**Background**

A maker of motion components sells by catalogue to labs, training workshops and small machine builders. These customers want a short linear slide that takes their own motor and positions a fixture, a camera or a light tool, lying level or standing upright. It is sold without a motor. Expected sales are 1,000 a year.

**Goals**

- Travel of 76 mm between the end stops, at up to 180 mm/s.
- Thrust of 130 N, and a payload of 13 kg lifted vertically.
- A load of 900 N pressing on the table.
- Static moments of 46 N m in pitch, 51 N m in yaw and 134 N m in roll.
- Return to a position within ±0.01 mm.
- Enough drive from a small NEMA 23 motor of 0.4 N m.
- If the user's limits fail at full speed, the slide stays fit for use.
- Regreasing without taking anything off.

**Constraints**

- Motor interface: NEMA 23, with a 38.1 mm pilot, four screws on a 47.14 mm square, and a 6.35 mm shaft 20.6 mm long.
- The catalogue's load plates fix with four M4 screws on 25 by 49 mm.
- The optional sensor rail needs two M3 holes 100 mm apart; its flag needs two M2.5 holes 8 mm apart.
- It bolts to a flat bed with M4 screws.
- Without motor: at most 260 mm long, 65 mm wide and 1.5 kg. The load face lies at most 40 mm above the bed.
- Dry indoor use, with dust and chips falling from above. A 10 N push on the middle of the top must not stop the table.
- Cost to make: at most 400 euros.

## Design

**What the load asks of the screw**

The upright case sets the thrust. 13 kg of payload and about 0.2 kg of carriage weigh 13.2 x 9.81 = 130 N, so the rated thrust is used up at steady speed. A belt on a 12 mm pulley would ask 130 x 0.006 = 0.78 N m, about twice what the motor has, so a screw drives the table.

A sliding screw of 8 mm would be cheap. With a 2 mm lead it turns at 90 rev/s for 180 mm/s, and its thread rubs at pi x 7 x 90 = 2 m/s, which heats and wears the nut. I take a ball screw. A 5 mm lead would turn more slowly, but one full step of a 200-step motor would then be 25 µm; at 2 mm it is 10 µm. So the screw is 8 x 2. Thrust asks 130 x 0.002 / (2 pi x 0.9) = 0.046 N m, and I allow 0.05 for friction. The cost aim rules out a ground screw. A rolled C7 screw with oversize balls in its nut keeps axial play within 0.005 mm, and repeatability needs that more than it needs an exact lead.

**Guide and bed in one piece**

A single bought size 15 rail stands about 24 mm high with its carriage. With a 16 mm nut above or below it, the 40 mm are gone before there is a bed or a table. Two miniature rails beside the nut would fit, but they need a precise bed as well, and lining up. I make the bed itself the rail: a steel U, 150 mm long and 49 mm wide, with walls 35 mm apart and a raceway in each. The screw runs between them.

Balls in arched grooves need a wheel dressed to the arch. A plain wheel can grind 90 degree vees, but a 2.5 mm ball on flat flanks bears only about 40 N at 4000 MPa, or some 0.9 kN for the whole guide: no reserve. A crossed roller of 2.5 x 2.4 mm has 1.6 mm of line contact and bears 880 N. Seven on each side act in any one direction, so the guide bears 14 x 880 x cos 45 = 8.7 kN. The raceway centres lie 34.4 mm apart, which gives 7 x 880 x cos 45 x 0.0344 = 150 N m in roll. For pitch and yaw I estimate 52 N m.

The rail is C45, cut from stress-relieved drawn channel, induction hardened along the raceways and ground afterwards. A 0.5 mm slot at the root of each vee gives the wheel its run-out. The guide block is 16MnCr5, case hardened and ground.

The rollers must return without losing their crossed order, so turnarounds and return tubes are square inside, 2.7 to 2.9 mm across. Such ways can't be drilled. They are moulded in acetal, in end caps and in half spools with tubes. With 2,000 caps and 4,000 guides a year the moulds are worth having, and one cap serves both ends. A nitrile seal and a steel scraper finish each end.

**Getting the load past the cover**

Bellows fold to about a quarter of their stroke, so they would add 19 mm at each end and make the slide 265.5 mm long. A fixed cover adds nothing. It is screwed to the two end blocks, and the table reaches round it with two wings. The table clears the cover by 0.8 mm below and 1.5 mm at each side. The cover's raised middle makes it stiff: 10 N on a 158 mm span bends it by 0.33 mm, where a flat 1.2 mm strip would give 2.1 mm and touch. Angle strips on the rail walls narrow the gap under the table from 3.3 to 2.3 mm. Cover and strips are sawn from extrusions.

**Holding and driving the screw**

Two angular contact bearings, 6 x 15 x 5, sit back to back in the bearing block at the motor end and take thrust both ways. A screwed retainer holds their outer rings; a spacer and lock nut close the inner ones. A 686 bearing at the far end slides in its bore, so a warm screw can grow.

Two dowels place each end block within 0.1 mm, which isn't close enough for the bearings. So I leave the end screws snug, run the carriage up to that end, let the nut centre the bearing, and then tighten.

The motor sits in line, behind a slit coupling with clamp hubs. A milled housing and flange locate on round spigots, and four M3 x 55 screws hold both to the bearing block. Two holes in the housing's top let a key down to the clamp screws, and push-in plugs close them. The user pulls one plug to clamp the motor's shaft, then pushes it back. The flange is 56.4 mm square and centred on the screw, so it hangs 14.2 mm below the base. Lifting the screw to clear the bed would put the load face at 48.7 mm, over the limit. The user therefore mounts the slide at the edge of a bed, or on a riser where the height allows it.

End blocks, housing, flange, table, cover and strips are aluminium, about 0.28 kg together. In steel they would be 0.82 kg and take the slide over its 1.5 kg. At 1,000 a year the blocks are milled.

There are no cables. Motor, sensors and stop circuit are the user's.

**Order of assembly**

Nut and screw go into the guide block, then return guides with the returning rollers, caps, seals and scrapers. The support bearing is pressed on while the screw's motor end is still bare, so the force runs through the screw's shoulder and not through a ball. The other rollers are laid into the greased vees, and the slider enters the rail from the motor end. Bearing block, fixed bearings, end plate, coupling, housing, flange, plugs, strips, table and cover follow. Off the rail only grease holds the loaded rollers, so for service the slider moves on to a dummy rail.

**Check against the brief**

The model that follows is still without the changes I ask for under overrun, and it can't be released until those are made, the open checks and tests are passed, the cost is worked out and the buyer has answered my question under size.

- Travel: met. 150 - 58.6 of slider - 2 x 7.7 of bumper = 76 mm; I leave 70 for work.
- Speed: to be tested, above all for heating. The screw's first bending frequency is about 570 Hz, well above 90 rev/s. The motor must still give 0.1 N m at 5,400 rev/min, which many steppers can't.
- Thrust and 13 kg: met at steady speed, as the ball screw is rated at 1.5 kN and the fixed bearings bear at least 1.2. Acceleration needs short peaks above 130 N. An upright slide needs a motor with a brake, as friction can't be trusted to hold.
- 900 N: met, with 8.7 kN in the guide.
- Moments: roll is met, with 150 N m in the guide and about 205 MPa in the table at 134 N m, where 6061-T6 yields at 240. Pitch and yaw are to be tested; 52 N m is an estimate.
- ±0.01 mm: to be tested.
- Motor torque: met at low speed, with 0.096 N m; at full speed it depends on the motor, so the torque curves of small motors must be checked at 5,400 rev/min before release. The standard shaft enters its hub by 9.6 mm, but ends only 1.1 mm past the clamp screw's centre, so the hub's grip has to be tested at 0.4 N m.
- Overrun: missed. With the drive limited to 0.12 N m, I estimate 2.5 kN on the TPU bumpers at full speed. The end screws are class 10.9 to hold that, four at each end. With only the two below the bumpers, the far end's plate could lift for a moment; with two more above them, each screw there takes at most 0.66 kN, against about 2 kN of preload at 1.2 N m. In the same stop the ball screw pushes the bearing block off the rail, and each upper screw there takes up to 2.5 x 8.3 / 11.2 / 2 = 0.93 kN. The bearing retainer could lift, as its four M2.5 screws clamp with only about 2.4 kN at 0.3 N m. The fixed bearings bear only about 1.2 to 1.45 kN and the ball screw is rated at 1.5, so both need checking after a hard stop, as do the end plate and the plastic end caps. An unlimited 0.4 N m motor would strike harder still, so the user's limits matter. Longer, softer bumpers and stronger fixed bearings, retainer screws and ball screw must keep the slide fit after such a stop, even at the full 0.4 N m; their sizes have to be worked out and tested. They add cost and length, of which 260 - 227.5 = 32.5 mm are free.
- Regreasing: access is met, through a 6.5 mm hole in the end plate, with the carriage at that end. Only the far end cap has a nipple, so how well grease reaches the nut and the other cap is to be tested.
- Interfaces: met for motor, load plate, sensor rail and flag. The rail has holes for the bed's M4 screws, reached with the cover off, but the flange allows only a bed's edge or a riser.
- Size: length and width are met, at 227.5 and 56.4 mm. The load face is met at a bed's edge, at 34.5 mm, but missed on a riser, where it stands at least 48.7 mm above the bed. I know no cheap cure with the motor in line, so I ask the buyer: is a bed's edge enough, or may the load face stand that high?
- Mass: met, at 1.1 to 1.2 kg, of which the rail is about 0.47.
- Chips from above and the 10 N push: met for guide, screw and coupling. The sides stay open, and dust can drift in; how well seals, scrapers and the nut's wipers keep it out is to be tested. Plugs close the two 10 mm holes over the coupling, as chips or a fingertip could reach it through them while it turns. Dry indoor use is met, with steel that is mostly greased, blackened, plated or stainless.
- Cost: not costed; before release it must be worked out against the 400 euros, with the changes for overrun. The rolled screw, the flat-ground vees and the shared cap serve it.

design.py (build123d, millimetres) builds the pieces and their assembly, and ends with product, the parts list, where each made piece names the folder of its shop programs. Its other words: bodies: what moves as one, the first standing still; joins: how the copies of a body hold; joints: a tree, each at 0 in the pose drawn; flexible: thin and springy; stops: copies that meet at the end of a range; couples: gears, screws, belts and cables; order: each copy with the way it comes from, and how far; show: about six seconds of the product at work; stands: false if it is held, hung or bolted down; mounted: what a wall, door or bench holds; carries: the load of its use; yearly: how many are made in a year; spec: the ratings, loads, sizes and flows of such a product; tools: tool points with their payload; unit: two parts of one bought reducer or screw. Part 1 of 2:

FILE: design.py
"""Ball screw stage with a steel U-rail, 76 mm stroke, hard cover and inline NEMA 23 motor mount; sold without a motor."""

import math

from build123d import *

# x runs along the stroke from the rail's motor end; heights are measured from the screw's axis.

# Screws and their holes
PITCH = {2.5: 0.45, 3: 0.5, 4: 0.7}
TAP_DRILL = {2.5: 2.05, 3: 2.5, 4: 3.3}
CLEARANCE = {2.5: 2.9, 3: 3.4, 4: 4.5}
CAP_HEAD = {2.5: (4.5, 2), 3: (5.5, 2.5), 4: (7, 3)}  # ISO 4762: head diameter, key
BUTTON_HEAD, SET_SCREW_KEY = (4.7, 1.4, 1.5), 1.5  # ISO 7380 M2.5: diameter, height, key; ISO 4026 M3
MOUTH = 0.2  # chamfer of tapped holes
LEAD_IN = 0.3  # chamfer of seats, spigots and dowel holes
DRILL_POINT = 118
EDGE_R, EDGE_BREAK = 0.4, 0.2  # outer edges of the milled aluminium pieces
SLIP = 0.03  # comes off a spigot's diameter

# Rail
RAIL_L, RAIL_W = 150, 49  # its ends seat the end blocks, and are ground square to the raceways
BASE, WALL_TOP = -14, 5.2
WALL_GAP = 35
FLOOR = -8.3
CHANNEL_W, CHANNEL_FLOOR = 14, -10.3  # room for the nut
STEP_Z = -6.2  # above it the walls step in for the side strips
RAIL_CHAMFER = 0.5  # along the base and round both ends
ROOT_R = 0.5  # inside corners of hardened and moulded pieces
BASE_HOLE_PITCH = (80, 25)  # for the user's M4 screws
BASE_CBORE_D, BASE_CBORE_DEPTH = 8, 4.2
SENSOR_PITCH, SENSOR_Z, SENSOR_THREAD, SENSOR_MOUTH = 100, -11, 5, 0.4  # M3, for an optional sensor rail
END_SCREW_Y, END_SCREW_LOW, END_SCREW_HIGH = 21.2, -8.3, 2.9
END_SCREW_L, END_THREAD = 12, 9.2
DOWEL_D, DOWEL_L, DOWEL_Y, DOWEL_Z = 2.5, 8, 12.5, -11.1
DOWEL_IN, DOWEL_DEPTH, DOWEL_PRESS_D = 4, 4.5, 2.48  # pressed home in the rail, in holes from which the raceways are ground
DOWEL_SLIP_D = 2.7  # the dowels place each end block within 0.1; the nut, run up to it, centres its bearing before it is tightened

# Recirculating guide
# A roller bears 880 N on 1.6 of flank (4000 MPa, ISO 14728-2), and seven on each side bear in any one direction: 8.7 kN, 52 N m of pitch
# or yaw and 150 of roll, against the ratings of 900 N, 46 N m of pitch, 51 of yaw and 134 of roll.
ROLLER_D, ROLLER_L, ROLLER_EDGE = 2.5, 2.4, 0.4  # picked by size for a light preload; their round edges ride up the pick-up lips
CIRCUIT_ROLLERS, CONTACT_ANGLE = 40, 45
RACE_Y, RACE_Z = 17.2, -4
RELIEF_W, RELIEF_DEPTH = 0.5, 2  # run-out for the wheel at the root of each vee, from the rollers' centre
EASE_ANGLE, EASE_L = 1, 2.5  # the block's vees fall away toward their ends, so that each roller enters unloaded
ENTRY_ANGLE = 60  # of the lead-in cone at each end of a raceway
PASSAGE, PASSAGE_R = 2.9, 0.5  # square way through turnarounds and return tubes, which keeps the rollers crossed
TURN_R, TURN_SPREAD = 3, 1.15  # crossed rollers stand so much further apart in a turnaround
TURN_Y = RACE_Y - TURN_R
RETURN_Y, RETURN_D = RACE_Y - 2 * TURN_R, 5.1

# Guide block
BLOCK_L, BLOCK_W = 43, 33.8
BLOCK_BOTTOM, BLOCK_TOP = -7.5, 8.5
BELLY_W, BELLY = 12, -9.5
KEY_W, KEY_H = 10, 1  # locates the table
TABLE_SCREW_PITCH, TABLE_SCREW_L, TABLE_THREAD = (20, 25), 8, 7.2
NUT_LOCK_X, NUT_LOCK_Z, NUT_LOCK_L = -15.5, 1, 8
PEG_D, PEG_L, PEG_Y, PEG_Z = 2.05, 2, 13, 0.4  # pressed into reamed holes: they set the turnarounds in line with the raceways
PEG_HOLE, PEG_DEPTH = 2, 2.7

# End caps, seals and scrapers
CAP_T, SEAL_T, SCRAPER_T = 6, 1, 0.8
CAP_TOP, CAP_CORNER = 9.6, 1
CAP_SCREW_Y, CAP_SCREW_Z = 14, 4.8
CAP_SCREW_L, CAP_THREAD = 12, 5.8
SLEEVE_D, SLEEVE_BORE, SLEEVE_HEAD, SLEEVE_GRIP = 3.8, 2.7, 4.8, 0.05  # steel sleeves take the screws' 0.4 N m off cap and seal
CAP_BORE, CAP_WALL, DRAFT = 10, 2, 1
CHAMBER_W, CHAMBER_H, CHAMBER_Z = 17.6, 12.2, 0.3  # grease chamber
CORING_W, CORING_H, CORING_D, CORING_AT = 4.6, 2.6, 2, (-10.6, 7.4)
PORT_Y, PORT_Z, PORT_BOSS, PORT_COLLAR_D = 8.8, 6.3, 5.6, 4.6  # M3 grease port; its collar passes seal and scraper
DUCT = 1  # width and depth of the grease channels
LIP_W, LIP_FROM = 2.3, 2.1  # scoops the rollers out of the raceway; its tip lies low enough to pass under their round edges
GUIDE_R, GUIDE_L, GUIDE_PLAY = 2.3, 5, 0.05  # return guide, and its play all round in cap and block
TUBE_D, TUBE_L = RETURN_D - 2 * GUIDE_PLAY, BLOCK_L / 2 - GUIDE_PLAY  # two guides line each return bore
TUBE_DRAFT = 0.5  # of the way through each tube, from both mouths to a waist of 2.7
MOULD_PLAY = 0.2  # of the seal's holes
SEAL_GRIP = 0.1  # the lip is drawn so far into the rail
SEAL_LIP, SEAL_TIP, LIP_BEVEL = 0.8, 0.25, 45  # it thins from its root to its tip
BEAD_PCD, BEAD_R, BEAD_H = 11.2, 0.5, 0.25  # squeezed flat on the cap: a fifth of seal and bead
SCRAPER_BORE, SCRAPER_PORT = 9, 5
SHIELD_L, SHIELD_TIP, SHIELD_GAP = 2, 9.8, 0.15  # the seal's collar runs clear of the screw; the nut's own wipers shut the ball track
NIPPLE_SHANK, NIPPLE_AF, NIPPLE_HEX, NIPPLE_HEAD, NIPPLE_L = 6, 4.5, 2, 3.5, 6
PLUG_L = 6
CAP_FACE = CAP_T + SEAL_T + SCRAPER_T
SLIDER_L = BLOCK_L + 2 * CAP_FACE

# Stroke and stops
STROKE = 76  # from bumper to bumper; 70 of it are for work, the rest for the user's limits
CARRIAGE_X = 39
BUMPER_L = (RAIL_L - SLIDER_L - STROKE) / 2
# A pair of bumpers at each end stops payload, screw and a small rotor from full speed (2.4 J) in 3.6 mm; they can give 6 before anything else meets.
BUMPER_D, BUMPER_FOOT, BUMPER_TIP = 8, 2, 7.4
BUMPER_CORE, BUMPER_STEM_D, BUMPER_STEM_L = (3, 2.6), 4, 3.5
BUMPER_Y, BUMPER_Z, BUMPER_HOLE_DEPTH = 11, -3, 4
BUMPER_GRIP, BARB_D, BARB_L = 0.1, 4.4, 1.5  # the stem is so much over size, and has a barb
TRAVEL_BACK = CARRIAGE_X - SLIDER_L / 2 - BUMPER_L
TRAVEL_OUT = STROKE - TRAVEL_BACK

# Table
TABLE_L, TABLE_W = 40, 56
TABLE_TOP, WING_TOP, WING_W = 14.7, 20.5, 7
LOAD_PITCH, LOAD_THREAD = (25, 49), 8  # M4, for the user's load
FLAG_PITCH, FLAG_Z, FLAG_THREAD = 8, 12, 4  # M2.5, for an optional sensor flag
TABLE_CBORE_D, TABLE_CBORE_DEPTH = 7.5, 4.2
KEYWAY_PLAY, KEYWAY_DEPTH = 0.1, 1.2

# Bearing block and end plate
END_TOP = 15.5
UNDERSIDE = BASE + 0.5  # of end blocks and housing, so that only the rail's ground base bears
BEARING_BLOCK_T, END_PLATE_T = 9, 7
NOTCH_W, NOTCH_DEPTH = 6.6, 3.2  # edge notches for the screw heads
WINDOW_W, WINDOW_STOP = 3, 2  # slots that run on from the notches, and end so far from the rail
GROOVE_Z, GROOVE_W, GROOVE_DEPTH = 9.5, 2, 1.5  # across the end plate's sides
GREASE_HOLE_D = 6.5  # through the end plate, in line with the nipple: for a 6 mm nozzle, and for the nipple in an overrun
BOSS_D, BOSS_L = 25, 3  # pilots the housing
BEARING_LIP, BEARING_LIP_D = 1.2, 12.6

# Bearings
JOURNAL_D, BEARING_W = 6, 5
FIXED_D, FIXED_RINGS = 15, (8.9, 12.4)  # 719/6; the rings' inner shoulders
SUPPORT_D, SUPPORT_RINGS = 13, (8.2, 11)  # 686
SUPPORT_X = RAIL_L + 0.4
RETAINER_D, RETAINER_T, RETAINER_PCD = 24.6, 2.5, 20
RETAINER_GAP = 0.3  # to the boss, so that the screws bear on the outer rings
RETAINER_NOSE = BEARING_BLOCK_T + BOSS_L + RETAINER_GAP - BEARING_LIP - 2 * BEARING_W
RETAINER_SCREW_L, RETAINER_THREAD = 8, 6.5
SPACER_D, SPACER_BORE, SPACER_L = 8.6, 6.05, 4
LOCK_NUT_D, LOCK_NUT_AF, LOCK_NUT_L, LOCK_PITCH = 14, 12, 6, 0.75
SPACER_X = -BEARING_LIP - 2 * BEARING_W
LOCK_NUT_X = SPACER_X - SPACER_L
CIRCLIP_T, CIRCLIP_GROOVE, CIRCLIP_SLOT, CIRCLIP_B, CIRCLIP_LUG = 0.7, 5.7, 0.8, 1.3, 2.7  # DIN 471
CIRCLIP_GAP, CIRCLIP_LUG_W, CIRCLIP_HOLE = 1.5, 2.4, 1.2
CIRCLIP_CLEAR = 0.2  # off the pressed-on bearing, so that the lugs run clear of its outer ring
CIRCLIP_X = SUPPORT_X + BEARING_W + CIRCLIP_CLEAR

# The lock nut's set screw, whose brass tip spares the thread
GRUB_D = 3  # thread, major diameter
GRUB_L = 4  # length with the tip
GRUB_PITCH = 0.5  # thread pitch, coarse
GRUB_KEY = 1.5  # hexagon socket, across flats
GRUB_SOCKET = 1.2  # socket depth
GRUB_TIP = 1.4  # tip diameter
GRUB_OUT = 0.7  # how far the tip stands out
GRUB_IN = 0.8  # how deep the tip sits in the screw

# Ball screw 8 x 2 with a threaded-nose nut
SCREW_D, LEAD = 8, 2
TRACK_D, TRACK_PCD = 1.26, 8.2  # for balls of 1.2
LOCK_THREAD_X, INPUT_X, INPUT_END, INPUT_D = -14.5, -21.5, -30.5, 5
SCREW_END = RAIL_L + END_PLATE_T
HOLD_KEY, HOLD_DEPTH = 3, 4  # hexagon socket in the far end: a key holds the screw while the lock nut is turned
NUT_D, NUT_BODY, NUT_NOSE_D, NUT_NOSE_L, NUT_PITCH = 16, 20, 14, 7, 1
NUT_BORE, NUT_SEAT, NUT_THREAD = 16.02, 21, 9  # in the guide block

# Coupling
COUPLING_D, COUPLING_L, COUPLING_X = 20, 38, INPUT_X
SCREW_HUB, MOTOR_HUB, MOTOR_CLAMP = 9, 11.5, 8.5  # the long hub reaches into the flange; its screw lies so far from its end, under the key hole
MOTOR_SHAFT_D = 6.35  # NEMA 23; the standard 20.6 shaft enters its hub by 9.6, or 1.5 diameters, and shafts to 38 long have room
CLAMP_X, CLAMP_Y = (-SCREW_HUB / 2, MOTOR_CLAMP - COUPLING_L), -6.3
CLAMP_SEAT, CLAMP_L, SLIT, SLITS = 2.5, 8, 0.6, 7

# Coupling housing
HOUSING_L, HOUSING_W, HOUSING_TOP = 46.5, 38, 18
CROWN_W, LEDGE_Z, LEDGE_R = 25, 10, 1
ACCESS_D, ACCESS_X, ACCESS_Y = 10, (-13.5, -38.5), -6.5
HOLE_PLUG_HEAD, HOLE_PLUG_L, HOLE_PLUG_WALL, HOLE_PLUG_GRIP = (12, 1), 4, 1, 0.1  # they close the access holes; the stem is so much over size
SPIGOT_D, SPIGOT_L = 26.8, 2  # pilots the flange
TIE_PCD, TIE_ANGLE, TIE_L = 28, 32, 55  # four M3 through flange and housing
TIE_CHANNEL = 4  # they run in channels that are open to the bore, and past the boss

# Motor flange: NEMA 23
FLANGE_W, FLANGE_T, FLANGE_R = 56.4, 15, 1.5
PILOT_D, PILOT_DEPTH, MOTOR_PITCH = 38.1, 4, 47.14
PILOT_PLAY = 0.1  # a motor's pilot may be 0.05 over size
FLANGE_BORE = 34  # one plain bore behind the pilot
TIE_SEAT, COUPLING_HOLE = 11.5, 22  # the bore's floor takes the screws' heads, and the coupling passes it
SPIGOT_SEAT = SPIGOT_L + 0.2
FLANGE_X = -BEARING_BLOCK_T - HOUSING_L
AXIS_Z = FLANGE_W / 2

# Cover and side strips
COVER_W, COVER_T, COVER_OVERHANG = 39, 1.2, 3.5
RIDGE_W, RIDGE_H, RIDGE_SLOPE = 17, 1.6, 0.6
FLUTE_PITCH, FLUTE_W, FLUTE_DEPTH = 3.5, 0.9, 0.35
COVER_SCREW_Y, COVER_SCREW_L, COVER_THREAD = 16.8, 6, 5.6
COVER_HEAD = (5.6, 1.7)
COVER_SCREW_X = (-BEARING_BLOCK_T / 2, RAIL_L + END_PLATE_T / 2)
COVER_L = COVER_SCREW_X[1] - COVER_SCREW_X[0] + 2 * COVER_OVERHANG
STRIP_L, STRIP_H, STRIP_W, STRIP_T, STRIP_R, STRIP_EDGE = 149, 10.5, 7, 1, 2, 0.5
STRIP_SCREW_PITCH, STRIP_SCREW_Z, STRIP_SCREW_L, STRIP_HEAD_D = 50, 2.8, 5, 4.7
STRIP_CSK, STRIP_MOUTH = 5.1, 0.4  # the heads lie flush: the countersink runs on into the rail
STRIP_HOLE_Z = STRIP_SCREW_Z - WALL_TOP - STRIP_T
WALL_OUT = RAIL_W / 2 - STRIP_T

UP, DOWN, FORE, AFT, NEAR, FAR = (0, 0, 1), (0, 0, -1), (1, 0, 0), (-1, 0, 0), (0, -1, 0), (0, 1, 0)
SIDES = (-1, 1)
LOW = (Align.CENTER, Align.CENTER, Align.MIN)
HIGH = (Align.CENTER, Align.CENTER, Align.MAX)


def grid(pitch, middle=0):
    return [(middle + i * pitch[0] / 2, j * pitch[1] / 2) for i in SIDES for j in SIDES]


def circle_of_four(pcd, angle):
    return grid((pcd * math.cos(math.radians(angle)), pcd * math.sin(math.radians(angle))))


def mirrored(half):
    """The whole outline from its +y half."""
    return half + [(-y, z) for y, z in reversed(half)]


def corners(section, *points):
    """The vertices of a symmetric section at these points and their mirror images."""
    return [v for v in section.vertices() if any(math.dist((abs(v.X), v.Y), p) < 1e-3 for p in points)]


def at(x, y, z, facing):
    """The mouth of a hole, or the seat of a screw: its z points out of the work."""
    return Location(Plane((x, y, z), z_dir=facing))


# Hole patterns: (y, z) on end faces, (x, y) on top faces, x on side faces
END_SCREWS = [(s * END_SCREW_Y, z) for z in (END_SCREW_LOW, END_SCREW_HIGH) for s in SIDES]
DOWELS = [(s * DOWEL_Y, DOWEL_Z) for s in SIDES]
TIES = circle_of_four(TIE_PCD, TIE_ANGLE)
RETAINER_SCREWS = circle_of_four(RETAINER_PCD, 45)
MOTOR_HOLES = grid((MOTOR_PITCH, MOTOR_PITCH))
CAP_SCREWS = [(s * CAP_SCREW_Y, CAP_SCREW_Z) for s in SIDES]
PEGS = [(s * PEG_Y, PEG_Z) for s in SIDES]
RETURNS = [(s * RETURN_Y, RACE_Z) for s in SIDES]
RACES = [(s * RACE_Y, RACE_Z) for s in SIDES]
EASED_ENDS = [(end, side) for end in SIDES for side in SIDES]
BUMPERS = [(s * BUMPER_Y, BUMPER_Z) for s in SIDES]
BASE_HOLES = grid(BASE_HOLE_PITCH, RAIL_L / 2)
TABLE_SCREWS = grid(TABLE_SCREW_PITCH)
LOAD_HOLES = grid(LOAD_PITCH)
ACCESS_HOLES = [(x, ACCESS_Y) for x in ACCESS_X]
COVER_HOLES = grid((COVER_L - 2 * COVER_OVERHANG, 2 * COVER_SCREW_Y))
SENSOR_X = [RAIL_L / 2 + s * SENSOR_PITCH / 2 for s in SIDES]
STRIP_X = [RAIL_L / 2 + s * STRIP_SCREW_PITCH / 2 for s in SIDES]
FLAG_X = [s * FLAG_PITCH / 2 for s in SIDES]


def point_length(d):
    return d / 2 / math.tan(math.radians(DRILL_POINT / 2))


def under_thread(m):
    """How far the tap drill runs on below a blind thread."""
    return 2 * PITCH[m]


def turned(profile, plane=Plane.XZ, axis=Axis.Z):
    """A solid of revolution from its half section."""
    with BuildPart() as solid:
        with BuildSketch(plane):
            Polygon(*profile, align=None)
        revolve(axis=axis)
    return solid.part


def blind_hole(d, depth, mouth=LEAD_IN):
    return turned([(0, 0), (d / 2 + mouth, 0), (d / 2, -mouth), (d / 2, -depth), (0, -depth - point_length(d))])


def through_hole(d, depth, mouth=MOUTH):
    return turned([(0, 0), (d / 2 + mouth, 0), (d / 2, -mouth), (d / 2, -depth), (0, -depth)])


def tapped_hole(m, depth, mouth=MOUTH):
    core, drilled = TAP_DRILL[m], depth + under_thread(m)
    return turned([(0, 0), (m / 2 + mouth, 0), (m / 2, -mouth), (m / 2, -depth), (core / 2, -depth), (core / 2, -drilled), (0, -drilled - point_length(core))])


def notch_sketch(plane, screws, width):
    """Slots that run from each screw out through the side."""
    with BuildSketch(plane) as notches:
        for y, z in screws:
            with Locations((y + math.copysign(width / 2, y), z)):
                SlotCenterToCenter(width, width)
    return notches.sketch


def diamond(width, corner=0):
    """A square that stands on its corner, as the crossed rollers fill it."""
    with BuildSketch() as square:
        Rectangle(width, width, rotation=CONTACT_ANGLE)
        if corner:
            fillet(square.vertices(), corner)
    return square.sketch


def raceway():
    """The vees of rail and block round one roller, with their reliefs."""
    with BuildSketch() as groove:
        add(diamond(ROLLER_D))
        Rectangle(2 * RELIEF_DEPTH, RELIEF_W)
    return groove.sketch


def eased_end(end, side):
    """Where one of the block's vees turns inward; its x runs along the eased length."""
    return Location((end * (BLOCK_L / 2 - EASE_L), side * RACE_Y, RACE_Z), (0, 0, -end * side * EASE_ANGLE))


def raceway_entry():
    mouth = ROLLER_D / 2 + LEAD_IN
    return turned([(0, 0), (mouth, 0), (0, -mouth / math.tan(math.radians(ENTRY_ANGLE / 2)))])


def rail_section():
    return mirrored([(RAIL_W / 2 - RAIL_CHAMFER, BASE), (RAIL_W / 2, BASE + RAIL_CHAMFER), (RAIL_W / 2, STEP_Z), (WALL_OUT, STEP_Z + STRIP_T), (WALL_OUT, WALL_TOP),
                     (WALL_GAP / 2, WALL_TOP), (WALL_GAP / 2, FLOOR), (CHANNEL_W / 2, FLOOR), (CHANNEL_W / 2, CHANNEL_FLOOR)])


def make_rail():
    ends = [(0, AFT), (RAIL_L, FORE)]
    with BuildPart() as rail:
        with BuildSketch(Plane.YZ) as section:
            Polygon(*rail_section(), align=None)
            fillet(corners(section, (WALL_GAP / 2, FLOOR), (CHANNEL_W / 2, CHANNEL_FLOOR)), ROOT_R)
        extrude(amount=RAIL_L)
        chamfer(rail.faces().filter_by(Axis.X).edges(), RAIL_CHAMFER)
        with BuildSketch(Plane.YZ):
            with Locations(*RACES):
                add(raceway())
        extrude(amount=RAIL_L, mode=Mode.SUBTRACT)
        with Locations(*[at(x, y, z, way) for x, way in ends for y, z in RACES]):
            add(raceway_entry(), mode=Mode.SUBTRACT)
        with Locations(*[at(x, y, FLOOR, UP) for x, y in BASE_HOLES]):
            CounterBoreHole(CLEARANCE[4] / 2, BASE_CBORE_D / 2, BASE_CBORE_DEPTH, depth=FLOOR - BASE)
        fillet(rail.edges().filter_by(GeomType.CIRCLE).filter_by(lambda e: math.isclose(e.radius, BASE_CBORE_D / 2)).group_by(Axis.Z)[0], ROOT_R)
        with Locations(*[at(x, y, z, way) for x, way in ends for y, z in END_SCREWS]):
            add(tapped_hole(3, END_THREAD), mode=Mode.SUBTRACT)
        with Locations(*[at(x, y, z, way) for x, way in ends for y, z in DOWELS]):
            add(blind_hole(DOWEL_PRESS_D, DOWEL_DEPTH), mode=Mode.SUBTRACT)
        with Locations(*[at(x, s * RAIL_W / 2, SENSOR_Z, (0, s, 0)) for x in SENSOR_X for s in SIDES]):
            add(tapped_hole(3, SENSOR_THREAD, SENSOR_MOUTH), mode=Mode.SUBTRACT)
        with Locations(*[at(x, s * WALL_OUT, STRIP_SCREW_Z, (0, s, 0)) for x in STRIP_X for s in SIDES]):
            add(through_hole(2.5, WALL_OUT - WALL_GAP / 2, STRIP_MOUTH), mode=Mode.SUBTRACT)
    return rail.part


def make_guide_block():
    half = [(BELLY_W / 2, BELLY), (BELLY_W / 2, BLOCK_BOTTOM), (BLOCK_W / 2, BLOCK_BOTTOM), (BLOCK_W / 2, BLOCK_TOP), (KEY_W / 2, BLOCK_TOP), (KEY_W / 2, BLOCK_TOP + KEY_H)]
    ends = [(-BLOCK_L / 2, AFT), (BLOCK_L / 2, FORE)]
    with BuildPart() as block:
        with BuildSketch(Plane.YZ) as section:
            Polygon(*mirrored(half), align=None)
            fillet(corners(section, (BELLY_W / 2, BLOCK_BOTTOM)), ROOT_R)
            Circle((NUT_NOSE_D - NUT_PITCH) / 2, mode=Mode.SUBTRACT)
            with Locations(*RACES):
                add(raceway(), mode=Mode.SUBTRACT)
        extrude(amount=BLOCK_L / 2, both=True)
        for end, side in EASED_ENDS:
            extrude(eased_end(end, side) * (Plane.YZ * diamond(ROLLER_D)), amount=2 * EASE_L, both=True, mode=Mode.SUBTRACT)
        with Locations(*[at(x, y, z, way) for x, way in ends for y, z in RACES]):
            add(raceway_entry(), mode=Mode.SUBTRACT)
        with Locations(*[at(x, y, z, way) for x, way in ends for y, z in RETURNS]):
            add(through_hole(RETURN_D, BLOCK_L / 2, LEAD_IN), mode=Mode.SUBTRACT)
        with Locations(at(-BLOCK_L / 2, 0, 0, AFT)):  # seat and M14 x 1 thread of the ball nut
            add(through_hole(NUT_BORE, NUT_SEAT, LEAD_IN), mode=Mode.SUBTRACT)
            Cylinder(NUT_NOSE_D / 2, NUT_SEAT + NUT_THREAD, align=HIGH, mode=Mode.SUBTRACT)
        with Locations(at(NUT_LOCK_X, BLOCK_W / 2, NUT_LOCK_Z, FAR)):
            add(through_hole(3, BLOCK_W / 2), mode=Mode.SUBTRACT)
        with Locations(*[at(x, y, BLOCK_TOP, UP) for x, y in TABLE_SCREWS]):
            add(tapped_hole(4, TABLE_THREAD), mode=Mode.SUBTRACT)
        with Locations(*[at(x, y, z, way) for x, way in ends for y, z in CAP_SCREWS]):
            add(tapped_hole(2.5, CAP_THREAD), mode=Mode.SUBTRACT)
        with Locations(*[at(x, y, z, way) for x, way in ends for y, z in PEGS]):
            add(blind_hole(PEG_HOLE, PEG_DEPTH), mode=Mode.SUBTRACT)
    return block.part


def cap_outline(belly=False):
    """With belly, it reaches down into the rail's channel."""
    with BuildSketch(Plane.YZ) as outline:
        with Locations((0, CAP_TOP)):
            RectangleRounded(BLOCK_W, CAP_TOP - BLOCK_BOTTOM, CAP_CORNER, align=(Align.CENTER, Align.MAX))
            if belly:
                RectangleRounded(BELLY_W, CAP_TOP - BELLY, CAP_CORNER, align=(Align.CENTER, Align.MAX))
    return outline.sketch


def make_end_cap():
    """Its inner face lies at x = 0."""
    depth = CAP_T - CAP_WALL
    with BuildPart() as cap:
        extrude(cap_outline(), amount=CAP_T, taper=DRAFT)
        with BuildSketch(Plane.YZ.offset(LIP_FROM)):  # pick-up lips
            with Locations(*RACES):
                add(diamond(LIP_W, ROOT_R))
        extrude(amount=CAP_T - LIP_FROM)
        with BuildSketch(Plane.YZ):  # grease chamber round the screw
            with Locations((0, CHAMBER_Z)):
                RectangleRounded(CHAMBER_W, CHAMBER_H, CAP_CORNER)
            with Locations((PORT_Y, PORT_Z)):
                Circle(PORT_BOSS / 2, mode=Mode.SUBTRACT)
        extrude(amount=depth, taper=DRAFT, mode=Mode.SUBTRACT)
        with BuildSketch(Plane.YZ):  # grease channels from the port and to the turnarounds
            with Locations((0, RACE_Z)):
                Rectangle(2 * RETURN_Y, DUCT)
            Rectangle(math.hypot(PORT_Y, PORT_Z), DUCT, rotation=math.degrees(math.atan2(PORT_Z, PORT_Y)), align=(Align.MIN, Align.CENTER))
        extrude(amount=DUCT, mode=Mode.SUBTRACT)
        with BuildSketch(Plane.YZ.offset(CAP_T)):  # coring
            with Locations(*PEGS):
                RectangleRounded(CORING_W, CORING_H, CAP_CORNER)
            with Locations(CORING_AT):
                Circle(CORING_D / 2)
        extrude(amount=-depth, taper=DRAFT, mode=Mode.SUBTRACT)
        floors = [face for face in cap.faces().filter_by(Axis.X) if round(face.center().X, 3) in (depth, CAP_WALL)]
        fillet([edge for face in floors for edge in face.edges()], ROOT_R)
        with Locations(*[(0, s * TURN_Y, RACE_Z) for s in SIDES]):  # turnarounds, and seats of the return guides
            add(turnaround(), mode=Mode.SUBTRACT)
            Cylinder(GUIDE_R + GUIDE_PLAY, GUIDE_L + 2 * GUIDE_PLAY, mode=Mode.SUBTRACT)
        with Locations(at(CAP_T, PORT_Y, PORT_Z, FORE)):
            Cylinder(PORT_COLLAR_D / 2, SEAL_T + SCRAPER_T, align=LOW)
        with BuildSketch(Plane.YZ):
            Circle(CAP_BORE / 2)
            with Locations(*CAP_SCREWS):
                Circle((SLEEVE_D - SLEEVE_GRIP) / 2)
            with Locations((PORT_Y, PORT_Z)):
                Circle(3 / 2)
        extrude(amount=CAP_FACE, mode=Mode.SUBTRACT)
        with Locations(*[at(0, y, z, AFT) for y, z in PEGS]):
            Cylinder(PEG_D / 2, PEG_L, align=LOW)
    return cap.part


def turnaround():
    """The rollers' way round, and all that lies inside it."""
    way = diamond(PASSAGE, PASSAGE_R)
    with BuildPart() as room:
        with BuildSketch(Plane.XZ):
            Rectangle(TURN_R, way.bounding_box().size.Y, align=(Align.MIN, Align.CENTER))
            with Locations((TURN_R, 0)):
                add(way)
        revolve(axis=Axis.Z)
    return room.part


def make_return_guide():
    """Half a spool, whose groove is the inner wall of the turnaround, on a tube that lines half of the return bore. The spool's seat in the cap clocks the tube."""
    way = diamond(PASSAGE, PASSAGE_R)
    with BuildPart() as guide:
        Cylinder(GUIDE_R, GUIDE_L)
        with BuildSketch(Plane.XZ):
            with Locations((TURN_R, 0)):
                add(way)
        revolve(axis=Axis.Z, mode=Mode.SUBTRACT)
        split(bisect_by=Plane.YZ)
        with BuildSketch(Plane.YZ):
            with Locations((-TURN_R, 0)):
                Circle(TUBE_D / 2)
        extrude(amount=-TUBE_L)
        chamfer(guide.faces().sort_by(Axis.X)[0].edges(), EDGE_BREAK)
        for x, inward in ((0, AFT), (-TUBE_L, FORE)):
            extrude(Plane((x, -TURN_R, 0), x_dir=FAR, z_dir=inward) * way, amount=TUBE_L / 2, taper=TUBE_DRAFT, mode=Mode.SUBTRACT)
    return guide.part


def make_cap_sleeve():
    """Its head bears on the cap at z = 0, its tip on the guide block."""
    r, bore, head = SLEEVE_D / 2, SLEEVE_BORE / 2, SLEEVE_HEAD / 2
    return turned([(bore, -CAP_T), (r - EDGE_BREAK / 2, -CAP_T), (r, LEAD_IN - CAP_T), (r, 0), (head, 0), (head, SEAL_T), (bore, SEAL_T)])


def make_end_seal():
    """Its thin lip wipes the rail's walls, raceways, floor and channel; its collar shields the screw."""
    with BuildPart() as seal:
        extrude(cap_outline(belly=True), amount=SEAL_T)
        for width, floor in ((WALL_GAP, FLOOR), (CHANNEL_W, CHANNEL_FLOOR)):
            with BuildSketch(Plane.YZ.offset(SEAL_TIP)) as lip:
                with Locations((0, floor - SEAL_GRIP)):
                    RectangleRounded(width + 2 * SEAL_GRIP, WALL_TOP - floor, ROOT_R + SEAL_GRIP, align=(Align.CENTER, Align.MIN))
            extrude(amount=-SEAL_TIP)
            extrude(lip.sketch, amount=SEAL_LIP - SEAL_TIP, taper=LIP_BEVEL)
        for y, z in RACES:
            with BuildSketch(Plane.YZ.offset(SEAL_TIP)) as lip:
                with Locations((y, z)):
                    add(diamond(ROLLER_D + 2 * SEAL_GRIP))
            extrude(amount=-SEAL_TIP)
            extrude(lip.sketch, amount=SEAL_LIP - SEAL_TIP, taper=LIP_BEVEL)
        with Locations(at(BEAD_R - BEAD_H, 0, 0, AFT)):
            Torus(BEAD_PCD / 2, BEAD_R)
        with Locations(at(0, 0, 0, AFT)):
            Cone(CAP_BORE / 2, SHIELD_TIP / 2, SHIELD_L, align=LOW)
            Hole(SCREW_D / 2 + SHIELD_GAP)
        with BuildSketch(Plane.YZ):
            with Locations(*CAP_SCREWS):
                Circle((SLEEVE_HEAD + MOULD_PLAY) / 2)
            with Locations((PORT_Y, PORT_Z)):
                Circle((PORT_COLLAR_D + MOULD_PLAY) / 2)
        extrude(amount=SEAL_T, mode=Mode.SUBTRACT)
    return seal.part


def make_scraper():
    with BuildPart() as scraper:
        extrude(cap_outline(belly=True), amount=SCRAPER_T)
        with BuildSketch(Plane.YZ):
            Circle(SCRAPER_BORE / 2)
            with Locations(*CAP_SCREWS):
                Circle(CLEARANCE[2.5] / 2)
            with Locations((PORT_Y, PORT_Z)):
                Circle(SCRAPER_PORT / 2)
        extrude(amount=SCRAPER_T, mode=Mode.SUBTRACT)
    return scraper.part


def make_table():
    keyway = (KEY_W + KEYWAY_PLAY) / 2
    half = [(keyway, BLOCK_TOP + KEYWAY_DEPTH), (keyway, BLOCK_TOP), (TABLE_W / 2, BLOCK_TOP), (TABLE_W / 2, WING_TOP), (TABLE_W / 2 - WING_W, WING_TOP), (TABLE_W / 2 - WING_W, TABLE_TOP)]
    with BuildPart() as table:
        with BuildSketch(Plane.YZ):
            Polygon(*mirrored(half), align=None)
        extrude(amount=TABLE_L / 2, both=True)
        chamfer(table.edges().group_by(Axis.Z)[-1], EDGE_BREAK)
        with Locations(*[at(x, y, TABLE_TOP, UP) for x, y in TABLE_SCREWS]):
            CounterBoreHole(CLEARANCE[4] / 2, TABLE_CBORE_D / 2, TABLE_CBORE_DEPTH, depth=TABLE_TOP - BLOCK_TOP)
        with Locations(*[at(x, y, WING_TOP, UP) for x, y in LOAD_HOLES]):
            add(tapped_hole(4, LOAD_THREAD), mode=Mode.SUBTRACT)
        with Locations(*[at(x, s * TABLE_W / 2, FLAG_Z, (0, s, 0)) for x in FLAG_X for s in SIDES]):
            add(tapped_hole(2.5, FLAG_THREAD), mode=Mode.SUBTRACT)
    return table.part


def end_blank(thickness, screws):
    """What both end blocks share. The rail's face lies at x = 0, the block on its +x side if thickness is positive."""
    way = math.copysign(1, thickness)
    to_rail = (-way, 0, 0)
    with BuildPart() as blank:
        with BuildSketch(Plane.YZ):
            with Locations((0, UNDERSIDE)):
                RectangleRounded(RAIL_W, END_TOP - UNDERSIDE, EDGE_R, align=(Align.CENTER, Align.MIN))
            with Locations(*screws):
                Circle(CLEARANCE[3] / 2, mode=Mode.SUBTRACT)
        extrude(amount=thickness)
        extrude(notch_sketch(Plane.YZ.offset(thickness), screws, NOTCH_W), amount=NOTCH_DEPTH, dir=to_rail, mode=Mode.SUBTRACT)
        with BuildSketch(Plane.XZ):  # windows onto the screws' shanks
            with Locations(*[(thickness, z) for y, z in screws if y > 0]):
                SlotOverall(2 * (abs(thickness) - WINDOW_STOP), WINDOW_W)
        windows = extrude(amount=RAIL_W / 2, both=True, mode=Mode.PRIVATE)
        add(windows - Box(RAIL_W, 2 * END_SCREW_Y, RAIL_W, mode=Mode.PRIVATE), mode=Mode.SUBTRACT)
        with Locations(*[at(0, y, z, to_rail) for y, z in DOWELS]):
            add(through_hole(DOWEL_SLIP_D, abs(thickness), LEAD_IN), mode=Mode.SUBTRACT)
        with Locations(*[at(0, y, z, to_rail) for y, z in BUMPERS]):
            add(blind_hole(BUMPER_STEM_D, BUMPER_HOLE_DEPTH), mode=Mode.SUBTRACT)
        with Locations(*[at(thickness / 2, s * COVER_SCREW_Y, END_TOP, UP) for s in SIDES]):
            add(tapped_hole(3, COVER_THREAD), mode=Mode.SUBTRACT)
    return blank.part


def make_bearing_block():
    boss_x = -BEARING_BLOCK_T - BOSS_L
    with BuildPart() as block:
        add(end_blank(-BEARING_BLOCK_T, END_SCREWS))
        with Locations(at(-BEARING_BLOCK_T, 0, 0, AFT)):
            Cylinder((BOSS_D - SLIP) / 2, BOSS_L, align=LOW)
        chamfer(block.faces().sort_by(Axis.X)[0].edges(), LEAD_IN)
        with Locations(at(boss_x, 0, 0, AFT)):  # seat of the fixed bearings, H7
            add(through_hole(FIXED_D, -boss_x - BEARING_LIP, LEAD_IN), mode=Mode.SUBTRACT)
            Hole(BEARING_LIP_D / 2)
        with Locations(*[at(boss_x, y, z, AFT) for y, z in RETAINER_SCREWS]):
            add(tapped_hole(2.5, RETAINER_THREAD), mode=Mode.SUBTRACT)
        with Locations(*[at(-BEARING_BLOCK_T, y, z, AFT) for y, z in TIES]):
            Cylinder(TIE_CHANNEL / 2, BOSS_L, align=LOW, mode=Mode.SUBTRACT)
            add(through_hole(3, BEARING_BLOCK_T), mode=Mode.SUBTRACT)
    return block.part


def make_end_plate():
    with BuildPart() as plate:
        add(end_blank(END_PLATE_T, END_SCREWS))
        with Locations(at(0, 0, 0, AFT), at(END_PLATE_T, 0, 0, FORE)):  # the support bearing enters from the rail's side and floats in it, H7
            add(through_hole(SUPPORT_D, END_PLATE_T, LEAD_IN), mode=Mode.SUBTRACT)
        with Locations(at(END_PLATE_T, PORT_Y, PORT_Z, FORE)):
            add(through_hole(GREASE_HOLE_D, END_PLATE_T), mode=Mode.SUBTRACT)
        with BuildSketch(Plane.YZ):
            with Locations(*[(s * RAIL_W / 2, GROOVE_Z) for s in SIDES]):
                SlotOverall(2 * GROOVE_DEPTH, GROOVE_W)
        extrude(amount=END_PLATE_T, mode=Mode.SUBTRACT)
    return plate.part


def make_coupling_housing():
    """The face on the bearing block lies at x = 0."""
    half = [(HOUSING_W / 2, UNDERSIDE), (HOUSING_W / 2, LEDGE_Z), (CROWN_W / 2, LEDGE_Z), (CROWN_W / 2, HOUSING_TOP)]
    with BuildPart() as housing:
        with BuildSketch(Plane.YZ) as section:
            Polygon(*mirrored(half), align=None)
            fillet(corners(section, (CROWN_W / 2, LEDGE_Z)), LEDGE_R)
        extrude(amount=-HOUSING_L)
        with Locations(at(-HOUSING_L, 0, 0, AFT)):
            Cylinder((SPIGOT_D - SLIP) / 2, SPIGOT_L, align=LOW)
        chamfer(housing.faces().sort_by(Axis.X)[0].edges(), LEAD_IN)
        with Locations(at(0, 0, 0, FORE)):
            add(through_hole(BOSS_D, HOUSING_L + SPIGOT_L, LEAD_IN), mode=Mode.SUBTRACT)
        with Locations(*[at(0, y, z, FORE) for y, z in TIES]):
            Hole(TIE_CHANNEL / 2)
        with Locations(*[(x, y, HOUSING_TOP) for x, y in ACCESS_HOLES]):  # for the key of the coupling's clamps
            add(through_hole(ACCESS_D, HOUSING_TOP, LEAD_IN), mode=Mode.SUBTRACT)
    return housing.part


def make_motor_flange():
    """The face on the housing lies at x = 0."""
    with BuildPart() as flange:
        with BuildSketch(Plane.YZ):
            RectangleRounded(FLANGE_W, FLANGE_W, FLANGE_R)
        extrude(amount=-FLANGE_T)
        chamfer(flange.faces().filter_by(Axis.X).edges(), LEAD_IN)
        with Locations(at(0, 0, 0, FORE)):
            add(through_hole(SPIGOT_D, SPIGOT_SEAT, LEAD_IN), mode=Mode.SUBTRACT)
            Hole(COUPLING_HOLE / 2)
        with Locations(at(-FLANGE_T, 0, 0, AFT)):  # NEMA 23 pilot
            add(through_hole(PILOT_D + PILOT_PLAY, PILOT_DEPTH, LEAD_IN), mode=Mode.SUBTRACT)
            Cylinder(FLANGE_BORE / 2, TIE_SEAT, align=HIGH, mode=Mode.SUBTRACT)
        with Locations(*[at(-FLANGE_T, y, z, AFT) for y, z in MOTOR_HOLES]):
            add(through_hole(4, FLANGE_T), mode=Mode.SUBTRACT)
        with Locations(*[at(-FLANGE_T, y, z, AFT) for y, z in TIES]):
            Hole(CLEARANCE[3] / 2)
    return flange.part


def cover_section():
    top, foot = COVER_T + RIDGE_H, RIDGE_W / 2 + RIDGE_SLOPE
    under = COVER_T * 0.75
    half = [(RIDGE_W / 2 - under, RIDGE_H), (foot - under, 0), (COVER_W / 2, 0), (COVER_W / 2, COVER_T - LEAD_IN), (COVER_W / 2 - LEAD_IN, COVER_T), (foot, COVER_T), (RIDGE_W / 2, top)]
    flutes = [p for y in (FLUTE_PITCH, 0, -FLUTE_PITCH) for p in ((y + FLUTE_W / 2, top), (y, top - FLUTE_DEPTH), (y - FLUTE_W / 2, top))]
    return half + flutes + mirrored(half)[len(half):]


def make_cover():
    with BuildPart() as cover:
        with BuildSketch(Plane.YZ):
            Polygon(*cover_section(), align=None)
        extrude(amount=COVER_L / 2, both=True)
        with Locations(*COVER_HOLES):
            Hole(CLEARANCE[3] / 2)
    return cover.part


def strip_section():
    """The outer corner lies at the origin."""
    return [(0, -STRIP_H), (STRIP_T, -STRIP_H), (STRIP_T, -STRIP_T), (STRIP_W, -STRIP_T), (STRIP_W, 0), (STRIP_EDGE, 0), (0, -STRIP_EDGE)]


def make_side_strip():
    with BuildPart() as strip:
        with BuildSketch(Plane.YZ):
            Polygon(*strip_section(), align=None)
        extrude(amount=STRIP_L / 2, both=True)
        fillet(strip.edges().filter_by(Axis.Y).group_by(Axis.Z)[0] + strip.edges().filter_by(Axis.Z).group_by(Axis.Y)[-1], STRIP_R)
        with Locations(*[at(x - RAIL_L / 2, 0, STRIP_HOLE_Z, (0, -1, 0)) for x in STRIP_X]):
            CounterSinkHole(CLEARANCE[2.5] / 2, STRIP_CSK / 2, depth=STRIP_T, counter_sink_angle=90)
    return strip.part


def make_bearing_retainer():
    r, bore, nose = RETAINER_D / 2, BEARING_LIP_D / 2, FIXED_D / 2 - SLIP
    with BuildPart() as retainer:
        add(turned([(bore, -RETAINER_NOSE), (nose - LEAD_IN, -RETAINER_NOSE), (nose, LEAD_IN - RETAINER_NOSE), (nose, 0), (r, 0),
                    (r, RETAINER_T - LEAD_IN), (r - LEAD_IN, RETAINER_T), (bore, RETAINER_T)]))
        with Locations(*RETAINER_SCREWS):
            Hole(CLEARANCE[2.5] / 2)
    return retainer.part


def make_spacer():
    with BuildPart() as spacer:
        Cylinder(SPACER_D / 2, SPACER_L, align=LOW)
        with Locations((0, 0, SPACER_L)):
            add(through_hole(SPACER_BORE, SPACER_L, LEAD_IN), mode=Mode.SUBTRACT)
    return spacer.part


def make_lock_nut():
    with BuildPart() as nut:
        Cylinder(LOCK_NUT_D / 2, LOCK_NUT_L, align=LOW)
        chamfer(nut.edges().filter_by(GeomType.CIRCLE), LEAD_IN)
        Box(LOCK_NUT_D, LOCK_NUT_AF, LOCK_NUT_L, align=LOW, mode=Mode.INTERSECT)
        with Locations((0, 0, LOCK_NUT_L)):  # M6 x 0.75
            add(through_hole(JOURNAL_D, LOCK_NUT_L), mode=Mode.SUBTRACT)
        with Locations(at(0, 0, LOCK_NUT_L / 2, AFT)):  # M3 for the set screw
            Cylinder(3 / 2, LOCK_NUT_D / 2, align=LOW, mode=Mode.SUBTRACT)
    return nut.part


def make_bumper():
    stem, barb = (BUMPER_STEM_D + BUMPER_GRIP) / 2, BARB_L - BUMPER_STEM_L
    with BuildPart() as bumper:
        add(turned([(0, -BUMPER_STEM_L), (stem - MOUTH, -BUMPER_STEM_L), (BARB_D / 2, barb), (stem, barb + MOUTH), (stem, 0), (BUMPER_D / 2, 0), (BUMPER_D / 2, BUMPER_FOOT),
                    (BUMPER_TIP / 2, BUMPER_L), (BUMPER_CORE[0] / 2, BUMPER_L), (BUMPER_CORE[1] / 2, BUMPER_FOOT), (0, BUMPER_FOOT)]))
        fillet(bumper.faces().filter_by(Axis.Z).sort_by(Axis.Z)[-2:].edges(), ROOT_R)
    return bumper.part


# Bought parts


def make_ball_screw():
    r, j, shaft, c = SCREW_D / 2, JOURNAL_D / 2, INPUT_D / 2, 0.4
    groove = CIRCLIP_X
    across = Plane((0, 0, 0), x_dir=(0, 0, 1), z_dir=FORE)
    with BuildPart() as track:  # one turn of the ball track
        with BuildLine() as path:
            Helix(LEAD, LEAD, TRACK_PCD / 2)
        with BuildSketch(Plane.XZ):
            with Locations((TRACK_PCD / 2, 0)):
                Circle(TRACK_D / 2)
        sweep(path=path.wire(), is_frenet=True)
    with BuildPart() as screw:
        add(turned([(INPUT_END, 0), (INPUT_END, shaft - c), (INPUT_END + c, shaft), (INPUT_X, shaft), (INPUT_X + j - shaft, j), (-BEARING_LIP, j), (-BEARING_LIP, r),
                    (SUPPORT_X, r), (SUPPORT_X, j), (groove, j), (groove, CIRCLIP_GROOVE / 2), (groove + CIRCLIP_SLOT, CIRCLIP_GROOVE / 2), (groove + CIRCLIP_SLOT, j),
                    (SCREW_END - MOUTH, j), (SCREW_END, j - MOUTH), (SCREW_END, 0)], Plane.XY, Axis.X))
        with Locations(*[Location(across.offset(k * LEAD)) for k in range(RAIL_L // LEAD + 1)]):
            add(track.part, mode=Mode.SUBTRACT)
        with BuildSketch(Plane.YZ.offset(SCREW_END)):
            RegularPolygon(HOLD_KEY / 2, 6, major_radius=False)
        extrude(amount=-HOLD_DEPTH, mode=Mode.SUBTRACT)
    return screw.part


def make_ball_nut():
    """Its shoulder lies at x = 0."""
    r, nose, bore = NUT_D / 2, NUT_NOSE_D / 2, SCREW_D / 2 + 0.1
    with BuildPart() as nut:
        add(turned([(-NUT_BODY, bore), (-NUT_BODY, r - LEAD_IN), (LEAD_IN - NUT_BODY, r), (-LEAD_IN, r), (0, r - LEAD_IN), (0, nose),
                    (NUT_NOSE_L - NUT_PITCH / 2, nose), (NUT_NOSE_L, nose - NUT_PITCH / 2), (NUT_NOSE_L, bore)], Plane.XY, Axis.X))
        with Locations(*[at(-NUT_BODY, 0, s * (r + bore) / 2, AFT) for s in SIDES]):  # for a pin spanner
            Cylinder(1, 2.5, align=HIGH, mode=Mode.SUBTRACT)
    return nut.part


def make_roller():
    with BuildPart() as roller:
        Cylinder(ROLLER_D / 2, ROLLER_L)
        fillet(roller.edges().filter_by(GeomType.CIRCLE), ROLLER_EDGE)
    return roller.part


def make_inner_ring(rings):
    with BuildPart() as ring:
        Cylinder(rings[0] / 2, BEARING_W, align=LOW)
        Hole(JOURNAL_D / 2)
    return ring.part


def make_outer_ring(d, rings):
    """With the balls' room and the shields."""
    r, shoulder, inner, c = d / 2, rings[1] / 2, rings[0] / 2 + 0.05, LEAD_IN
    return turned([(inner, c), (shoulder, c), (shoulder, 0), (r - c / 2, 0), (r, c / 2), (r, BEARING_W - c / 2), (r - c / 2, BEARING_W), (shoulder, BEARING_W), (shoulder, BEARING_W - c), (inner, BEARING_W - c)])


def make_circlip():
    inner, across = CIRCLIP_GROOVE / 2, (CIRCLIP_GAP + CIRCLIP_LUG_W) / 2
    down = math.sqrt((inner + CIRCLIP_LUG - CIRCLIP_HOLE) ** 2 - across**2)
    with BuildPart() as ring:
        with BuildSketch() as flat:
            with Locations((0, 0.2 * CIRCLIP_B)):
                Circle(inner + 0.8 * CIRCLIP_B)
            with Locations(*[(s * across, -0.6 * inner) for s in SIDES]):
                Rectangle(CIRCLIP_LUG_W, inner + CIRCLIP_LUG, align=(Align.CENTER, Align.MAX))
            Circle(inner + CIRCLIP_LUG, mode=Mode.INTERSECT)
            Circle(inner, mode=Mode.SUBTRACT)
            Rectangle(CIRCLIP_GAP, inner + 2 * CIRCLIP_LUG, align=(Align.CENTER, Align.MAX), mode=Mode.SUBTRACT)
            fillet(flat.vertices(), 0.15 * CIRCLIP_B)
            with Locations(*[(s * across, -down) for s in SIDES]):
                Circle(CIRCLIP_HOLE / 2, mode=Mode.SUBTRACT)
        extrude(amount=CIRCLIP_T)
    return ring.part

def make_coupling():
    """Slit coupling with two clamp hubs; the screw's hub starts at x = 0."""
    r = COUPLING_D / 2
    spring = COUPLING_L - SCREW_HUB - MOTOR_HUB
    with BuildPart() as coupling:
        add(turned([(0, INPUT_D / 2), (0, r - LEAD_IN), (-LEAD_IN, r), (LEAD_IN - COUPLING_L, r), (-COUPLING_L, r - LEAD_IN), (-COUPLING_L, MOTOR_SHAFT_D / 2),
                    (MOTOR_HUB - COUPLING_L, MOTOR_SHAFT_D / 2), (MOTOR_HUB - COUPLING_L, r * 0.4), (-SCREW_HUB, r * 0.4), (-SCREW_HUB, INPUT_D / 2)], Plane.XY, Axis.X))
        for k in range(SLITS):  # cut from each side in turn, so that the middle flexes
            with Locations(Location((-SCREW_HUB - SLIT / 2 - k * (spring - SLIT) / (SLITS - 1), 0, 0), (180 * k, 0, 0))):
                with Locations((0, -r / 2, 0)):
                    Box(SLIT, COUPLING_D, COUPLING_D, mode=Mode.SUBTRACT)
        for x, hub in ((-SCREW_HUB / 2, SCREW_HUB), (MOTOR_HUB / 2 - COUPLING_L, MOTOR_HUB)):
            with Locations((x, -r / 2, 0)):
                Box(hub, r, SLIT, mode=Mode.SUBTRACT)
        with Locations(*[(x, CLAMP_Y, CLAMP_SEAT) for x in CLAMP_X]):
            Cylinder(CAP_HEAD[2.5][0] / 2 + MOUTH, r, align=LOW, mode=Mode.SUBTRACT)
            Cylinder(CLEARANCE[2.5] / 2, CLAMP_SEAT, align=HIGH, mode=Mode.SUBTRACT)
            Hole(2.5 / 2)
    return coupling.part


def make_hole_plug():
    """The underside of its head lies at z = 0."""
    r, head, top = (ACCESS_D + HOLE_PLUG_GRIP) / 2, HOLE_PLUG_HEAD[0] / 2, HOLE_PLUG_HEAD[1]
    bore = r - HOLE_PLUG_WALL
    return turned([(0, 0), (bore, 0), (bore, -HOLE_PLUG_L), (r - LEAD_IN, -HOLE_PLUG_L), (r, LEAD_IN - HOLE_PLUG_L), (r, 0),
                   (head, 0), (head, top - EDGE_BREAK), (head - EDGE_BREAK, top), (0, top)])


def make_grease_nipple():
    head = NIPPLE_HEAD / 2
    with BuildPart() as nipple:
        Cylinder(3 / 2, NIPPLE_SHANK, align=HIGH)
        with BuildSketch():
            RegularPolygon(NIPPLE_AF / 2, 6, major_radius=False)
        extrude(amount=NIPPLE_HEX)
        Cylinder(head * 0.7, NIPPLE_L - head, align=LOW)
        with Locations((0, 0, NIPPLE_L - head)):
            Sphere(head)
        Hole(head * 0.3)
    return nipple.part


def shank(m, length):
    tip = 0.12 * m
    return [(0, -length), (m / 2 - tip, -length), (m / 2, tip - length)]


def with_socket(profile, key, depth):
    with BuildPart() as screw:
        add(turned(profile))
        with BuildSketch(Plane.XY.offset(profile[-1][1])):
            RegularPolygon(key / 2, 6, major_radius=False)
        extrude(amount=-depth, mode=Mode.SUBTRACT)
    return screw.part


def with_cross(body, top, span):
    with BuildPart() as screw:
        add(body)
        with BuildSketch(Plane.XY.offset(top)):
            Rectangle(span, span / 4.5)
            Rectangle(span / 4.5, span)
        arms = extrude(amount=-span / 2, mode=Mode.PRIVATE)
        with Locations((0, 0, top)):
            cone = Cone(span / 6, span / 2, span / 2, align=HIGH, mode=Mode.PRIVATE)
        add(arms & cone, mode=Mode.SUBTRACT)
    return screw.part


def make_cap_screw(m, length):
    r, key = CAP_HEAD[m][0] / 2, CAP_HEAD[m][1]
    return with_socket(shank(m, length) + [(m / 2, 0), (r, 0), (r, 0.9 * m), (r - m / 12, m), (0, m)], key, 0.55 * m)


def make_set_screw(length):
    return with_socket(shank(3, length) + [(3 / 2, 0), (0, 0)], SET_SCREW_KEY, SET_SCREW_KEY)


def make_grub_screw():
    up = (Align.CENTER, Align.CENTER, Align.MIN)
    with BuildPart() as screw:
        with Locations((0, 0, GRUB_OUT)):
            Cylinder(GRUB_D / 2, GRUB_L - GRUB_OUT, align=up)
        chamfer(screw.edges().filter_by(GeomType.CIRCLE), 0.6 * GRUB_PITCH)
        with Locations((0, 0, GRUB_OUT)):
            Cylinder(GRUB_TIP / 2, GRUB_IN, align=up, mode=Mode.SUBTRACT)
        with BuildSketch(Plane.XY.offset(GRUB_L)):
            RegularPolygon(GRUB_KEY / 2, 6, major_radius=False)
        extrude(amount=-GRUB_SOCKET, mode=Mode.SUBTRACT)
    return screw.part


def make_grub_tip():
    with BuildPart() as tip:
        Cylinder(GRUB_TIP / 2, GRUB_OUT + GRUB_IN, align=(Align.CENTER, Align.CENTER, Align.MIN))
        chamfer(tip.edges().sort_by(Axis.Z)[0], 0.08 * GRUB_TIP)
    return tip.part


def domed(m, length, d, height, rim):
    with BuildPart() as screw:
        Cylinder(d / 2, height, align=LOW)
        fillet(screw.faces().sort_by(Axis.Z)[-1].edges(), height - rim)
        add(turned(shank(m, length) + [(m / 2, 0), (0, 0)]))
    return screw.part


def make_cover_screw():
    d, height = COVER_HEAD
    return with_cross(domed(3, COVER_SCREW_L, d, height, height / 3), height, d / 2)


def make_end_cap_screw():
    d, height, key = BUTTON_HEAD
    with BuildPart() as screw:
        add(domed(2.5, CAP_SCREW_L, d, height, EDGE_BREAK))
        with BuildSketch(Plane.XY.offset(height)):
            RegularPolygon(key / 2, 6, major_radius=False)
        extrude(amount=-0.7 * height, mode=Mode.SUBTRACT)
    return screw.part


def make_strip_screw():
    """ISO 7046; the top of its head lies at z = 0."""
    r = STRIP_HEAD_D / 2
    return with_cross(turned(shank(2.5, STRIP_SCREW_L) + [(2.5 / 2, 2.5 / 2 - r - MOUTH), (r, -MOUTH), (r, 0), (0, 0)]), 0, 1.15 * r)


def make_dowel():
    with BuildPart() as dowel:
        Cylinder(DOWEL_D / 2, DOWEL_L, align=LOW)
        chamfer(dowel.edges().filter_by(GeomType.CIRCLE), MOUTH)
    return dowel.part


TURN_RUN = math.pi * TURN_R / TURN_SPREAD  # the length of row that a turnaround holds
ROLLER_PITCH = 2 * (BLOCK_L + TURN_RUN) / CIRCUIT_ROLLERS
ROLLERS = [(side, k - (CIRCUIT_ROLLERS - 1) / 2) for side in SIDES for k in range(CIRCUIT_ROLLERS)]  # counted from the middle of each loaded row
ROLLERS.sort(key=lambda roller: -abs(roller[1]))  # as they are fed in


def on_circuit(count):
    """How far a roller has turned round its spool, and the x of the point that it turns about."""
    past = abs(count) * ROLLER_PITCH - BLOCK_L / 2
    turn = min(max(past / TURN_RUN, 0), 1)
    return math.copysign(180 * turn, count), math.copysign(BLOCK_L / 2 - abs(past - turn * TURN_RUN), count)


def roller_place(side, count):
    """In the loaded row, a turnaround or the return tube; each lies across its neighbours."""
    angle, x = on_circuit(count)
    return Pos(x, side * TURN_Y, RACE_Z) * Rot(0, 0, -side * angle) * Pos(0, side * TURN_R, 0) * Rot(side * CONTACT_ANGLE * (-1) ** math.floor(count), 0, 0)


if __name__ == "__main__":
    stage = Pos(0, 0, AXIS_Z)
    carriage = stage * Pos(CARRIAGE_X, 0, 0)
    ends = [carriage * Rot(0, 0, a) * Pos(BLOCK_L / 2, 0, 0) for a in (180, 0)]  # the block's motor end, then its far end
    sides = [Rot(0, 0, a) for a in (0, 180)]
    nut_x = NUT_SEAT - BLOCK_L / 2
    fixed_x = [-BEARING_LIP, -BEARING_LIP - BEARING_W]
    retainer_x = SPACER_X - RETAINER_NOSE
    on_thread = stage * Pos(LOCK_NUT_X - LOCK_NUT_L / 2, 0, JOURNAL_D / 2)

    roller, dowel, bumper, strip, plug = make_roller(), make_dowel(), make_bumper(), make_side_strip(), make_hole_plug()
    cap, guide, sleeve, seal, scraper = make_end_cap(), make_return_guide(), make_cap_sleeve(), make_end_seal(), make_scraper()
    fixed_inner, fixed_outer = make_inner_ring(FIXED_RINGS), make_outer_ring(FIXED_D, FIXED_RINGS)
    end_screw, tie_screw, table_screw = make_cap_screw(3, END_SCREW_L), make_cap_screw(3, TIE_L), make_cap_screw(4, TABLE_SCREW_L)
    retainer_screw, clamp_screw = make_cap_screw(2.5, RETAINER_SCREW_L), make_cap_screw(2.5, CLAMP_L)
    cover_screw, strip_screw, cap_screw = make_cover_screw(), make_strip_screw(), make_end_cap_screw()

    assembly = Compound(children=[
        stage * make_rail(),  # Rail-1
        stage * make_bearing_block(),  # Bearing block-1
        stage * Pos(RAIL_L, 0, 0) * make_end_plate(),  # End plate-1
        stage * Pos(-BEARING_BLOCK_T, 0, 0) * make_coupling_housing(),  # Coupling housing-1
        stage * Pos(FLANGE_X, 0, 0) * make_motor_flange(),  # Motor flange-1
        stage * Pos(sum(COVER_SCREW_X) / 2, 0, END_TOP) * make_cover(),  # Cover-1
        *[stage * Pos(RAIL_L / 2, 0, 0) * side * Pos(0, -RAIL_W / 2, WALL_TOP + STRIP_T) * strip for side in sides],  # Side strip
        *[stage * at(x, y, z, way) * bumper for x, way in ((0, FORE), (RAIL_L, AFT)) for y, z in BUMPERS],  # Bumper
        *[stage * at(x, y, z, way) * dowel for x, way in ((DOWEL_IN, AFT), (RAIL_L - DOWEL_IN, FORE)) for y, z in DOWELS],  # Dowel
        *[stage * at(NOTCH_DEPTH - BEARING_BLOCK_T, y, z, AFT) * end_screw for y, z in END_SCREWS],  # End screw
        *[stage * at(RAIL_L + END_PLATE_T - NOTCH_DEPTH, y, z, FORE) * end_screw for y, z in END_SCREWS],  # End screw
        *[stage * at(FLANGE_X - FLANGE_T + TIE_SEAT, y, z, AFT) * tie_screw for y, z in TIES],  # Flange screw
        *[stage * Pos(x - BEARING_BLOCK_T, y, HOUSING_TOP) * plug for x, y in ACCESS_HOLES],  # Hole plug
        *[stage * Pos(x, s * COVER_SCREW_Y, END_TOP + COVER_T) * cover_screw for x in COVER_SCREW_X for s in SIDES],  # Cover screw
        *[stage * at(x, s * RAIL_W / 2, STRIP_SCREW_Z, (0, s, 0)) * strip_screw for s in SIDES for x in STRIP_X],  # Strip screw
        stage * Pos(retainer_x, 0, 0) * Rot(0, -90, 0) * make_bearing_retainer(),  # Bearing retainer-1
        *[stage * at(retainer_x - RETAINER_T, y, z, AFT) * retainer_screw for y, z in RETAINER_SCREWS],  # Retainer screw
        *[stage * at(x, 0, 0, AFT) * fixed_outer for x in fixed_x],  # Fixed bearing outer ring
        *[stage * at(x, 0, 0, AFT) * fixed_inner for x in fixed_x],  # Fixed bearing inner ring
        stage * at(SUPPORT_X, 0, 0, FORE) * make_outer_ring(SUPPORT_D, SUPPORT_RINGS),  # Support bearing outer ring-1
        stage * at(SUPPORT_X, 0, 0, FORE) * make_inner_ring(SUPPORT_RINGS),  # Support bearing inner ring-1
        stage * at(CIRCLIP_X, 0, 0, FORE) * make_circlip(),  # Circlip-1
        stage * make_ball_screw(),  # Ball screw-1
        stage * at(SPACER_X - SPACER_L, 0, 0, FORE) * make_spacer(),  # Spacer-1
        stage * Pos(LOCK_NUT_X - LOCK_NUT_L, 0, 0) * Rot(0, 90, 0) * make_lock_nut(),  # Lock nut-1
        on_thread * make_grub_screw(),  # Lock nut set screw-1
        on_thread * make_grub_tip(),  # Set screw tip-1
        stage * Pos(COUPLING_X, 0, 0) * make_coupling(),  # Coupling-1
        *[stage * Pos(COUPLING_X + x, CLAMP_Y, CLAMP_SEAT) * clamp_screw for x in CLAMP_X],  # Clamp screw
        carriage * make_guide_block(),  # Guide block-1
        carriage * Pos(nut_x, 0, 0) * make_ball_nut(),  # Ball nut-1
